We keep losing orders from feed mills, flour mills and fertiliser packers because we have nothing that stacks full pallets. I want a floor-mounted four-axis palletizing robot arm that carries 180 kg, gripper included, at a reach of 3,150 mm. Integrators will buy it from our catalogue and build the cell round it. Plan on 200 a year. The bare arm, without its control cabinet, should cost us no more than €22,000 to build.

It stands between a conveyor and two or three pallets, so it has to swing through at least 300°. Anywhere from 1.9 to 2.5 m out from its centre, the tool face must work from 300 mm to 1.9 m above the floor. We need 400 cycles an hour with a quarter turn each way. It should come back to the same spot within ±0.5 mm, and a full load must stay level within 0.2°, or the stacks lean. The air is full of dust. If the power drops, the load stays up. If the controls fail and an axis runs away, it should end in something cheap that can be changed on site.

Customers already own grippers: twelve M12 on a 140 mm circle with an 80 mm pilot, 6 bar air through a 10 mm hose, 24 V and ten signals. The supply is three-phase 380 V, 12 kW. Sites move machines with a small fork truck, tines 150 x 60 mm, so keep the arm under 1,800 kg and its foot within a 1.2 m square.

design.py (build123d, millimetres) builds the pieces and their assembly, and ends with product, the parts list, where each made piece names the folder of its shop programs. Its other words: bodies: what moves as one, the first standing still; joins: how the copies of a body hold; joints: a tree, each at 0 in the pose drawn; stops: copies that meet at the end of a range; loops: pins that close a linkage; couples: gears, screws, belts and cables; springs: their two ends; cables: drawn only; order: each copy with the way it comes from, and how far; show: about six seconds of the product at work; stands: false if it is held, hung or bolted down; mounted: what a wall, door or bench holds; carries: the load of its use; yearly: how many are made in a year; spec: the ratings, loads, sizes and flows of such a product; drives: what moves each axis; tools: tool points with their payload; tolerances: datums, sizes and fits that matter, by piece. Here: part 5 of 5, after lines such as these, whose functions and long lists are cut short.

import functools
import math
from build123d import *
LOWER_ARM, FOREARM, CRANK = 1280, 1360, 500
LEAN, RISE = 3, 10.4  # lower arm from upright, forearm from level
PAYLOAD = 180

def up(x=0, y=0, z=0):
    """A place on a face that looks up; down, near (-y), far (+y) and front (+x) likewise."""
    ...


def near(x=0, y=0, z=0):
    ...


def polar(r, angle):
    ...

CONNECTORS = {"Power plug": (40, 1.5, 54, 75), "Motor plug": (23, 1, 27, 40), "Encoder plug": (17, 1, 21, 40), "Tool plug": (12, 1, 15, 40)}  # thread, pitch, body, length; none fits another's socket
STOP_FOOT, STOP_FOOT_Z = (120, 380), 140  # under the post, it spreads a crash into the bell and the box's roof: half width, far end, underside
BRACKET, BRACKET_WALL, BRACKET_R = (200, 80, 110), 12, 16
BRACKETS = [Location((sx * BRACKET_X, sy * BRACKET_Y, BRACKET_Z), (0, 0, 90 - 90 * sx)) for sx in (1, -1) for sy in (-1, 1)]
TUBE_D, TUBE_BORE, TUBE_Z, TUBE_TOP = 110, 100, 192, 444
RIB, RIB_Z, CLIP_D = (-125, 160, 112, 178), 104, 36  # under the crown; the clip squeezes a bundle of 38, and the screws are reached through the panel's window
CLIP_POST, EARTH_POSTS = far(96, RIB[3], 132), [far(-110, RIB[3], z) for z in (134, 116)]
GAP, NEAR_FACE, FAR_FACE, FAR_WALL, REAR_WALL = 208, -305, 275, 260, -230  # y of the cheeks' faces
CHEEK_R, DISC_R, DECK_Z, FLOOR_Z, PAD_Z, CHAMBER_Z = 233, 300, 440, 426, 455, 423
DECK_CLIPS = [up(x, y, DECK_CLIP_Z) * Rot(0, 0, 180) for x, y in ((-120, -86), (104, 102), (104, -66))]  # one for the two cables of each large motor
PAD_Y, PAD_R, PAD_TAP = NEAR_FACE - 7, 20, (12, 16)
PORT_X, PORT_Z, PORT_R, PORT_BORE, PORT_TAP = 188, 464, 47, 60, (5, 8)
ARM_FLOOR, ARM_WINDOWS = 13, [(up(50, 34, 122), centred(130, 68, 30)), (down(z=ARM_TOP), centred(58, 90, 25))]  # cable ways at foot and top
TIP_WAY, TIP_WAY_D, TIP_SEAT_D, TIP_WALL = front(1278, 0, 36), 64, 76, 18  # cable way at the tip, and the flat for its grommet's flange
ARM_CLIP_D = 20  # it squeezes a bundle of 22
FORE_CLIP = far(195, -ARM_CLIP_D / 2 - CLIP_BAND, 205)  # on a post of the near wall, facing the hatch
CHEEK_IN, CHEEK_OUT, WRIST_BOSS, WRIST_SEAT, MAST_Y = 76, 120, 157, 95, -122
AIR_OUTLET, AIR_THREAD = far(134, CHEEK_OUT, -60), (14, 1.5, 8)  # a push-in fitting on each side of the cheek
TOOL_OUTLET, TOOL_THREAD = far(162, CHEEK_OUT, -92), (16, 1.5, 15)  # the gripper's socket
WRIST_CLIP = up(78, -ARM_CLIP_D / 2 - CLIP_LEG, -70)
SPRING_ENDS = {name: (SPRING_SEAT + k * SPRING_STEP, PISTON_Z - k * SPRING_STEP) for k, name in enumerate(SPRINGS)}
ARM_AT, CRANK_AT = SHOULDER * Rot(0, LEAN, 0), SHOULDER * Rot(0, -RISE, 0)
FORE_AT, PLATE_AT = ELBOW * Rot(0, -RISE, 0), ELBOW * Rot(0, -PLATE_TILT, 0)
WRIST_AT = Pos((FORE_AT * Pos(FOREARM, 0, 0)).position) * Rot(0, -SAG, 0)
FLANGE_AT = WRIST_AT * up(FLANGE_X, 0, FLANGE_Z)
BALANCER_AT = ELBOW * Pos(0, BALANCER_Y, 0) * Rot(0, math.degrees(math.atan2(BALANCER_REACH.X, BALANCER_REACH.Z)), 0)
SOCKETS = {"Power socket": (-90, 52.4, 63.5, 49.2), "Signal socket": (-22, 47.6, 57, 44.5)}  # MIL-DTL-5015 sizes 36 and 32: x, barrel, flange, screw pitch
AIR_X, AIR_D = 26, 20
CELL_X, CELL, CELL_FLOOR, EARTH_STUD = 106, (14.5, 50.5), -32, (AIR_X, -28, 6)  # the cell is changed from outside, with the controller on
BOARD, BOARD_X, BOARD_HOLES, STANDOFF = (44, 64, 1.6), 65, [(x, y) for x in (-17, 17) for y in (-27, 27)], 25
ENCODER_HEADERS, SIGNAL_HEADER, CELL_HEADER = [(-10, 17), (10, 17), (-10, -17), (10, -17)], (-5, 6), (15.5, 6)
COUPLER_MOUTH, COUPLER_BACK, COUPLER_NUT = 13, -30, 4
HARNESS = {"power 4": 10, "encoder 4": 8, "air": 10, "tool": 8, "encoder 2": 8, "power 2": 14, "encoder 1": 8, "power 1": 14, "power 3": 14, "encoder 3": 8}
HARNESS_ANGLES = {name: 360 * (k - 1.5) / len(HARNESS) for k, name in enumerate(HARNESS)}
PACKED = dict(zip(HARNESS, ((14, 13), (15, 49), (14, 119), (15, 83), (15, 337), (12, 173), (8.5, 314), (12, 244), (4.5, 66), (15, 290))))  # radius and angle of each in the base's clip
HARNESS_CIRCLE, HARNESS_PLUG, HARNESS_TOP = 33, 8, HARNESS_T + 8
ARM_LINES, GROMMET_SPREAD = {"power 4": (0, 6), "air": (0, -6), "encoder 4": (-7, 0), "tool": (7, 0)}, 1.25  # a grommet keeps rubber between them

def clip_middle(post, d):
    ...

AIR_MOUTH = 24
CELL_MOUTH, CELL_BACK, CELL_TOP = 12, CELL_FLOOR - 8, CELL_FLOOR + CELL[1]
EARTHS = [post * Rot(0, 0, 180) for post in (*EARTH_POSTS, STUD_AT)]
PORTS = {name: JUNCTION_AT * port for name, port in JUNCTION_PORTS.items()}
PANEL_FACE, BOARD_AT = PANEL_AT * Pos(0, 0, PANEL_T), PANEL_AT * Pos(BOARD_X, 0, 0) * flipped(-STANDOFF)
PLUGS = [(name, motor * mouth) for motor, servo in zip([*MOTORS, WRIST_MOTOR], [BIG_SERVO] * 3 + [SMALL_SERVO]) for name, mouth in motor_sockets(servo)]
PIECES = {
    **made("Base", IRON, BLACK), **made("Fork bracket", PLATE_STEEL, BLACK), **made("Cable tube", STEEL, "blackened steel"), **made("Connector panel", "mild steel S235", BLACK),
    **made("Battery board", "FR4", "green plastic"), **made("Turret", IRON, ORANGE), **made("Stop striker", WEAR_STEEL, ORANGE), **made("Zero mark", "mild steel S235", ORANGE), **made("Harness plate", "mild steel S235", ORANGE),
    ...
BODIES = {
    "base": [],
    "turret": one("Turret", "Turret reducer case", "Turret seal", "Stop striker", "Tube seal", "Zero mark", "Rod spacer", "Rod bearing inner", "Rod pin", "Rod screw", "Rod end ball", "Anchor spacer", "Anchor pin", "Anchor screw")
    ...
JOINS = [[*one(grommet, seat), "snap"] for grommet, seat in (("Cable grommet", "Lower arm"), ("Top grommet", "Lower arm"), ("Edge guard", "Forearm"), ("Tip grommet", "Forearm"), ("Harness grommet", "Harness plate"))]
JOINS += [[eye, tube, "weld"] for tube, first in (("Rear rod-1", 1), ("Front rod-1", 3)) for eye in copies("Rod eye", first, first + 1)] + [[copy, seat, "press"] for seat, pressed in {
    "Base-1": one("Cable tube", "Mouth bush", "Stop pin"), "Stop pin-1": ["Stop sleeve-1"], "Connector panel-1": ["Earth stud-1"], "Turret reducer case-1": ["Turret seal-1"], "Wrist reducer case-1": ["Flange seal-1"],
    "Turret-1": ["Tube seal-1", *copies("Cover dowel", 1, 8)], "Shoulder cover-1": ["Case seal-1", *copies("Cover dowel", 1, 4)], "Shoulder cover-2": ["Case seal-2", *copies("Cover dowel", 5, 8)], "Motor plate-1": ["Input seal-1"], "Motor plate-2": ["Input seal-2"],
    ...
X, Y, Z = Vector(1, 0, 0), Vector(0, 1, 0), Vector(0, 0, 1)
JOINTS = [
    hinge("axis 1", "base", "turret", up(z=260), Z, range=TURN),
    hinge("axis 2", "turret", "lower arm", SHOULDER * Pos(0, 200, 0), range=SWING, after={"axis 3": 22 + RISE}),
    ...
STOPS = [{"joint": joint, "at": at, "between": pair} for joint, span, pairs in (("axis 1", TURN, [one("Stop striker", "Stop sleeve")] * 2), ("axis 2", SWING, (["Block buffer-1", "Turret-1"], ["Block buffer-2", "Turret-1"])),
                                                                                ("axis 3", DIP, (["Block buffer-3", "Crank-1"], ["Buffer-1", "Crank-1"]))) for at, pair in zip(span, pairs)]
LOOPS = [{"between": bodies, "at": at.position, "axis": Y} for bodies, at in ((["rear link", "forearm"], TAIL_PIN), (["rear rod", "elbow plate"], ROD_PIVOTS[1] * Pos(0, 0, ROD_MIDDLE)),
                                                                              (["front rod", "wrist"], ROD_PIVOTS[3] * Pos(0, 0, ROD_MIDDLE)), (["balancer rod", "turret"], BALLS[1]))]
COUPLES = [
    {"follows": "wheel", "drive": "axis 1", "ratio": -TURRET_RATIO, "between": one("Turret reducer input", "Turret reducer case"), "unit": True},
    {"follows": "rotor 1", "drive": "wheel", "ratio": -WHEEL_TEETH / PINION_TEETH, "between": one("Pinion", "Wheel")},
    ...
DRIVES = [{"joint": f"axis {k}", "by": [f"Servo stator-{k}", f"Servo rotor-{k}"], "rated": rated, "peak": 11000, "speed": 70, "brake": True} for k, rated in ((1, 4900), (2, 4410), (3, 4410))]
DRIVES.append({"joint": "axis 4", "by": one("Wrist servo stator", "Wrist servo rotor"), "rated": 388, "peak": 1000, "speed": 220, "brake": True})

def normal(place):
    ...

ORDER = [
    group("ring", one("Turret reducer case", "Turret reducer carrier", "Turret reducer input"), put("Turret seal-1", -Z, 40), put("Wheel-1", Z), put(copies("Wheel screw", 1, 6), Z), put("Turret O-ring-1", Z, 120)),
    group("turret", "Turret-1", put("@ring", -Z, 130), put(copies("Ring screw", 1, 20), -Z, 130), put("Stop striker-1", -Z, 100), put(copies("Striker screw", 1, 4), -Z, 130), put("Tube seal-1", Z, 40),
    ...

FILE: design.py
# Supply, from the controller's cabinet: 3 x 380 V from each axis' servo driver, 24 V 5 A for the brakes, 5 V 1 A for the encoders.
# Each driver has its breaker, and reads its motor's thermal protector over the encoder line.
# The cabinet's stop button drops the drivers' contactor and the brake rail, and the spring brakes close.
# Power socket, axes 1 to 3: 4 x 4 + 2 x 1 mm2, 14 across; 20 A, 40 A peak, brake 1.2 A.
# Power socket, axis 4: 4 x 1.5 + 2 x 0.5 mm2, 10 across; 4 A, 12 A peak, brake 0.5 A.
# Power socket, earth: 6 mm2 to its own screw in the base, and 6 mm2 from a second screw to the panel's stud; each motor is earthed by its power cable's fourth core.
# Signal socket to the battery board's J5, and J1 to J4 to the encoders: 5 V 0.15 A, one RS-485 pair, and 3.6 V from the cell on BT1, which keeps the turn counts.
# Signal socket to the wrist's tool socket: 12 x 0.25 mm2, 8 across; the cabinet's fused 24 V 1.5 A, and ten inputs and outputs for the gripper's valves and sensors.
# Air for the gripper, 6 bar
def cable(d, *points):
    """Points are (body, position, direction); without a direction it is the mean of the two chords."""
    spots = [Vector(point[1]) for point in points]
    chords = [(b - a).normalized() for a, b in zip(spots, spots[1:])]
    ways = [Vector(point[2]) if len(point) > 2 else a + b for point, a, b in zip(points, chords[:1] + chords, chords + chords[-1:])]
    return {"d": d, "finish": "#f8721a rubber", "through": [[point[0], spot, way.normalized()] for point, spot, way in zip(points, spots, ways)]}


def bundled(body, at, offset, *spots):
    """One line of a bundle whose middle runs through spots (x, y, z, heading) of a place; offset is to the left of it, and along z."""
    places = [at * Location(spot[:3], (0, 0, spot[3])) for spot in spots]
    return [(body, (place * Pos(0, *offset)).position, Plane(place).x_dir) for place in places]


def plugged(body, k):
    name, mouth = PLUGS[k]
    return body, (mouth * Pos(0, 0, CONNECTORS[name][3])).position, -normal(mouth)

def riser(name, start):
    """From the panel in a bow, which lets it be drawn out, to the P-clip; then half round the bell and up the tube to the turret's grommet.
    Between clip and grommet it lies free for 1.1 m, and takes 160 degrees of twist a metre; it is untwisted at axis 1's zero."""
    d, angle, (x, y, z) = HARNESS[name], HARNESS_ANGLES[name], clip_middle(CLIP_POST, CLIP_D)
    loop = bundled("base", up(), polar(PACKED[name][0], PACKED[name][1] + 23), (25, y, z, 0), (x - 8, y, z, 0), (x + 8, y, z, 0), (222, 50, 80, -90), (100, -205, 50, 180), (0, -112, 62, 90))
    bow, top = (start.X / 2 - 50, 275, (start.Z + loop[0][1].Z) / 2), polar(HARNESS_CIRCLE, angle)
    return [d, ("base", start, -Y), ("base", bow), *loop, ("base", (*polar(HARNESS_CIRCLE, angle - 90), TUBE_Z), Z), ("turret", (*top, PAD_Z - HARNESS_PLUG - 6), Z), ("turret", (*top, PAD_Z + HARNESS_TOP), Z)]


def crest(name, toward):
    """A quarter turn out of the turret's grommet, which keeps a line under the crank's sweep."""
    hole, r = Vector(*polar(HARNESS_CIRCLE, HARNESS_ANGLES[name]), PAD_Z + HARNESS_TOP), 3.5 * HARNESS[name]
    way = Vector(toward.X - hole.X, toward.Y - hole.Y).normalized()
    return [("turret", hole + way * (r - along) + Z * high, way * high + Z * along) for along, high in (polar(r, 45), polar(r, 90))]


def clipped(k, way, beside):
    """To the clip on the deck that holds a large motor's two cables, and through it; beside is where this one lies in it."""
    middle = clip_middle(DECK_CLIPS[k // 2], ARM_CLIP_D) + Y * beside
    return [*crest(f"{('power', 'encoder')[k % 2]} {k // 2 + 1}", middle - way * 50), ("turret", middle - way * 8, way), ("turret", middle + way * 8, way)]


def to_motor_1(k, beside, *spots):
    return [*clipped(k, -X, beside), *[("turret", spot, Y) for spot in spots], plugged("turret", k)]


def to_motor_2(k, beside, x, z):
    return [*clipped(k, X, beside), ("turret", (x, GAP - 10, z), Y), ("turret", (x, FAR_WALL + 30, z), Y), ("turret", (x + 150, PLUGS[k][1].position.Y - 8, z + 110)), plugged("turret", k)]


def to_motor_3(k, beside, x, z):
    return [*clipped(k, X, beside), ("turret", (x, PAD_Y + 150, z + 8), -Y), ("turret", (x, PAD_Y - 10, z), -Y), ("turret", (PORT_X, PLUGS[k][1].position.Y, z + 130), Z), plugged("turret", k)]


def at_junction(name, z):
    return "turret", (PORTS[name] * Pos(0, 0, z)).position, X


def to_junction(name, back):
    end = at_junction(name, back)
    return [*crest(name, end[1]), end]


def to_wrist(name, start):
    """From the junction past the shoulder's axis, up the lower arm, round the elbow's spacer, along the forearm and between the wrist's pivots.
    It is clamped on both sides of each joint, with a bow between that gives and takes what the joint draws.
    The bow at the wrist is 200 long between clamps that are never more than 178 apart."""
    run = lambda body, at, *spots, spread=1: bundled(body, at * near(), [spread * v for v in ARM_LINES[name]], *[(x, z, -y, heading) for x, y, z, heading in spots])
    through = lambda x, y, z, length, heading: [(x + a, y, z + b, heading) for a, b in (polar(way * length / 2, heading) for way in (-1, 1))]
    (x, y, z), (top_x, top_y, top_z) = (at.position for at, _ in ARM_WINDOWS)
    return [at_junction(name, start), *run("turret", up(), (362, y, 615, 95)),
            *run("lower arm", ARM_AT, (0, y, 0, 72), *through(x, y, z + ARM_FLOOR / 2, 34, 90), (100, 20, 450, 90), (36, 0, 850, 100), *through(top_x, top_y, top_z - ARM_FLOOR / 2, 34, 90),
                 (62, 0, LOWER_ARM - 30, 72), spread=GROMMET_SPREAD),
            *run("forearm", FORE_AT, (40, 0, 62, 120), (22, 0, 140, 80), (100, 0, 196, 5), *through(*clip_middle(FORE_CLIP, ARM_CLIP_D), 16, 0), (450, 0, 150, -12), (1020, 0, 50, -8)),
            *run("forearm", FORE_AT, *through(TIP_WAY.position.X - TIP_WALL / 2 - 1, 0, TIP_WAY.position.Z, 28, 0), (FOREARM - 18, 0, 38, -17), spread=GROMMET_SPREAD),
            *run("wrist", WRIST_AT, (18, 0, -5, -69), *through(*clip_middle(WRIST_CLIP, ARM_CLIP_D), 16, 0))]


def to_cheek(outlet, depth):
    return "wrist", (WRIST_AT * outlet * Pos(0, 0, -depth)).position, Y


def earth_end(k):
    return "base", (EARTHS[k] * Pos(26.5, 0, 8.4)).position, X


POWER_PINS = [(PANEL_FACE * Pos(SOCKETS["Power socket"][0] + x, y, -20)).position for x, y in ((11, 11), (11, -11), (-11, 11), (-11, -11), (0, -20))]
HEADERS = [(BOARD_AT * Pos(x, y, BOARD[2])).position for x, y in (*ENCODER_HEADERS, SIGNAL_HEADER, CELL_HEADER)]
SIGNAL_PINS, TOOL_PINS, AIR_IN, CELL_LEADS = ((PANEL_FACE * Pos(x, y, z)).position for x, y, z in ((SOCKETS["Signal socket"][0], -8, -20), (SOCKETS["Signal socket"][0], 8, -20), (AIR_X, 0, -24), (CELL_X, 0, CELL_BACK)))
CHEEK_THICK, PLUG_END = CHEEK_OUT - CHEEK_IN, COUPLER_MOUTH + CONNECTORS["Motor plug"][3]
CABLES = [
    cable(*riser("power 1", POWER_PINS[0]), *to_motor_1(0, -4, (-203, -25, 500))), cable(*riser("encoder 1", HEADERS[0]), *to_motor_1(1, 7, (-186, -34, 500), (-178, 35, 502))),
    cable(*riser("power 2", POWER_PINS[1]), *to_motor_2(2, 4, 204, 514)), cable(*riser("encoder 2", HEADERS[1]), *to_motor_2(3, -7, 224, 502)),
    cable(*riser("power 3", POWER_PINS[2]), *to_motor_3(4, -4, PORT_X - 8, PORT_Z + 8)), cable(*riser("encoder 3", HEADERS[2]), *to_motor_3(5, 7, PORT_X + 12, PORT_Z + 8)),
    *[cable(*riser(name, start), *to_junction(name, back)) for name, start, back in (("power 4", POWER_PINS[3], COUPLER_BACK), ("encoder 4", HEADERS[3], COUPLER_BACK), ("tool", TOOL_PINS, COUPLER_BACK), ("air", AIR_IN, -24))],
    cable(HARNESS["power 4"], *to_wrist("power 4", PLUG_END), plugged("wrist", 6)), cable(HARNESS["encoder 4"], *to_wrist("encoder 4", PLUG_END), plugged("wrist", 7)),
    cable(HARNESS["air"], *to_wrist("air", 14), to_cheek(AIR_OUTLET, CHEEK_THICK + AIR_MOUTH)),
    cable(HARNESS["tool"], *to_wrist("tool", PLUG_END), to_cheek(TOOL_OUTLET, CHEEK_THICK + 4), to_cheek(TOOL_OUTLET, TOOL_THREAD[2])),
    cable(8, ("base", SIGNAL_PINS, -Y), ("base", (SIGNAL_PINS + HEADERS[4]) / 2 - Y * 42), ("base", HEADERS[4], Y)),
    cable(3, ("base", CELL_LEADS, -Y), ("base", (CELL_LEADS + HEADERS[5]) / 2 - Y * 21), ("base", HEADERS[5], Y)),
    *[{**cable(4, *points), "finish": "#7fb026 plastic"} for points in ([("base", POWER_PINS[4], -Y), ("base", (-130, 300, 130)), ("base", (-190, 230, 134), -Y), earth_end(0)],
                                                                        [(*earth_end(2)[:2], -X), ("base", (-40, 335, STOP_FOOT_Z - 6)), ("base", (-140, 310, 116)), ("base", (-195, 235, 116), -Y), earth_end(1)])],
]


def pose(swing, lean, dip, twist):
    return {"axis 1": swing, "axis 2": lean - LEAN, "axis 3": dip + RISE, "axis 4": twist}


# One palletizing cycle: down to the conveyor, lift, swing and turn the load, set it on the pallet, and back.
SHOW = [{"move": pose(*angles), "seconds": seconds} for *angles, seconds in ((-35, 15, 20, 0, 0.8), (-35, 24, 45, 0, 0.6), (-35, 8, 18, 0, 0.6), (50, 20, 10, 180, 1.9), (50, 58, 42, 180, 0.9), (50, 25, 12, 180, 0.75), (0, LEAN, -RISE, 0, 1.25))]

MASS = 1600
# An emergency stop adds the payload's weight once more, down or across; on a fork lift, two brackets may carry the whole robot.
LOADS = [{"on": "Tool flange-1", "newtons": round(times * PAYLOAD * 9.81), "way": way, "at": FLANGE_AT.position} for times, way in ((2, -Z), (1, Y))]
LOADS.append({"on": "Fork bracket-1", "newtons": round(MASS * 9.81 / 2), "way": Z, "at": (BRACKETS[0] * Pos(0, 0, BRACKET[2] - BRACKET_WALL)).position})

product = {
    "name": "Four-axis palletizing robot, 180 kg", "yearly": 200, "pieces": PIECES, "bodies": BODIES, "joins": JOINS, "joints": JOINTS, "stops": STOPS, "loops": LOOPS, "couples": COUPLES, "drives": DRIVES,
    "springs": [{"copy": f"{name}-1", "from": ["barrel", (BALANCER_AT * Pos(0, 0, low)).position], "to": ["balancer rod", (BALANCER_AT * Pos(0, 0, high)).position]} for name, (low, high) in SPRING_ENDS.items()],
    "tools": [{"on": "Tool flange-1", "at": FLANGE_AT.position, "payload_kg": PAYLOAD}], "carries": [{"on": ["Tool flange-1"], "newtons": round(PAYLOAD * 9.81)}],
    "cables": CABLES, "order": ORDER, "show": SHOW, "stands": False, "mounted": ["Base-1"],
    "tolerances": {"together": [["Shoulder cover", "Turret"]]},
    "spec": {"grams": MASS * 1000, "volts": 380, "watts": 12000, "mates": [["Tool flange-1", "PCD 140"]], "loads": LOADS},
}
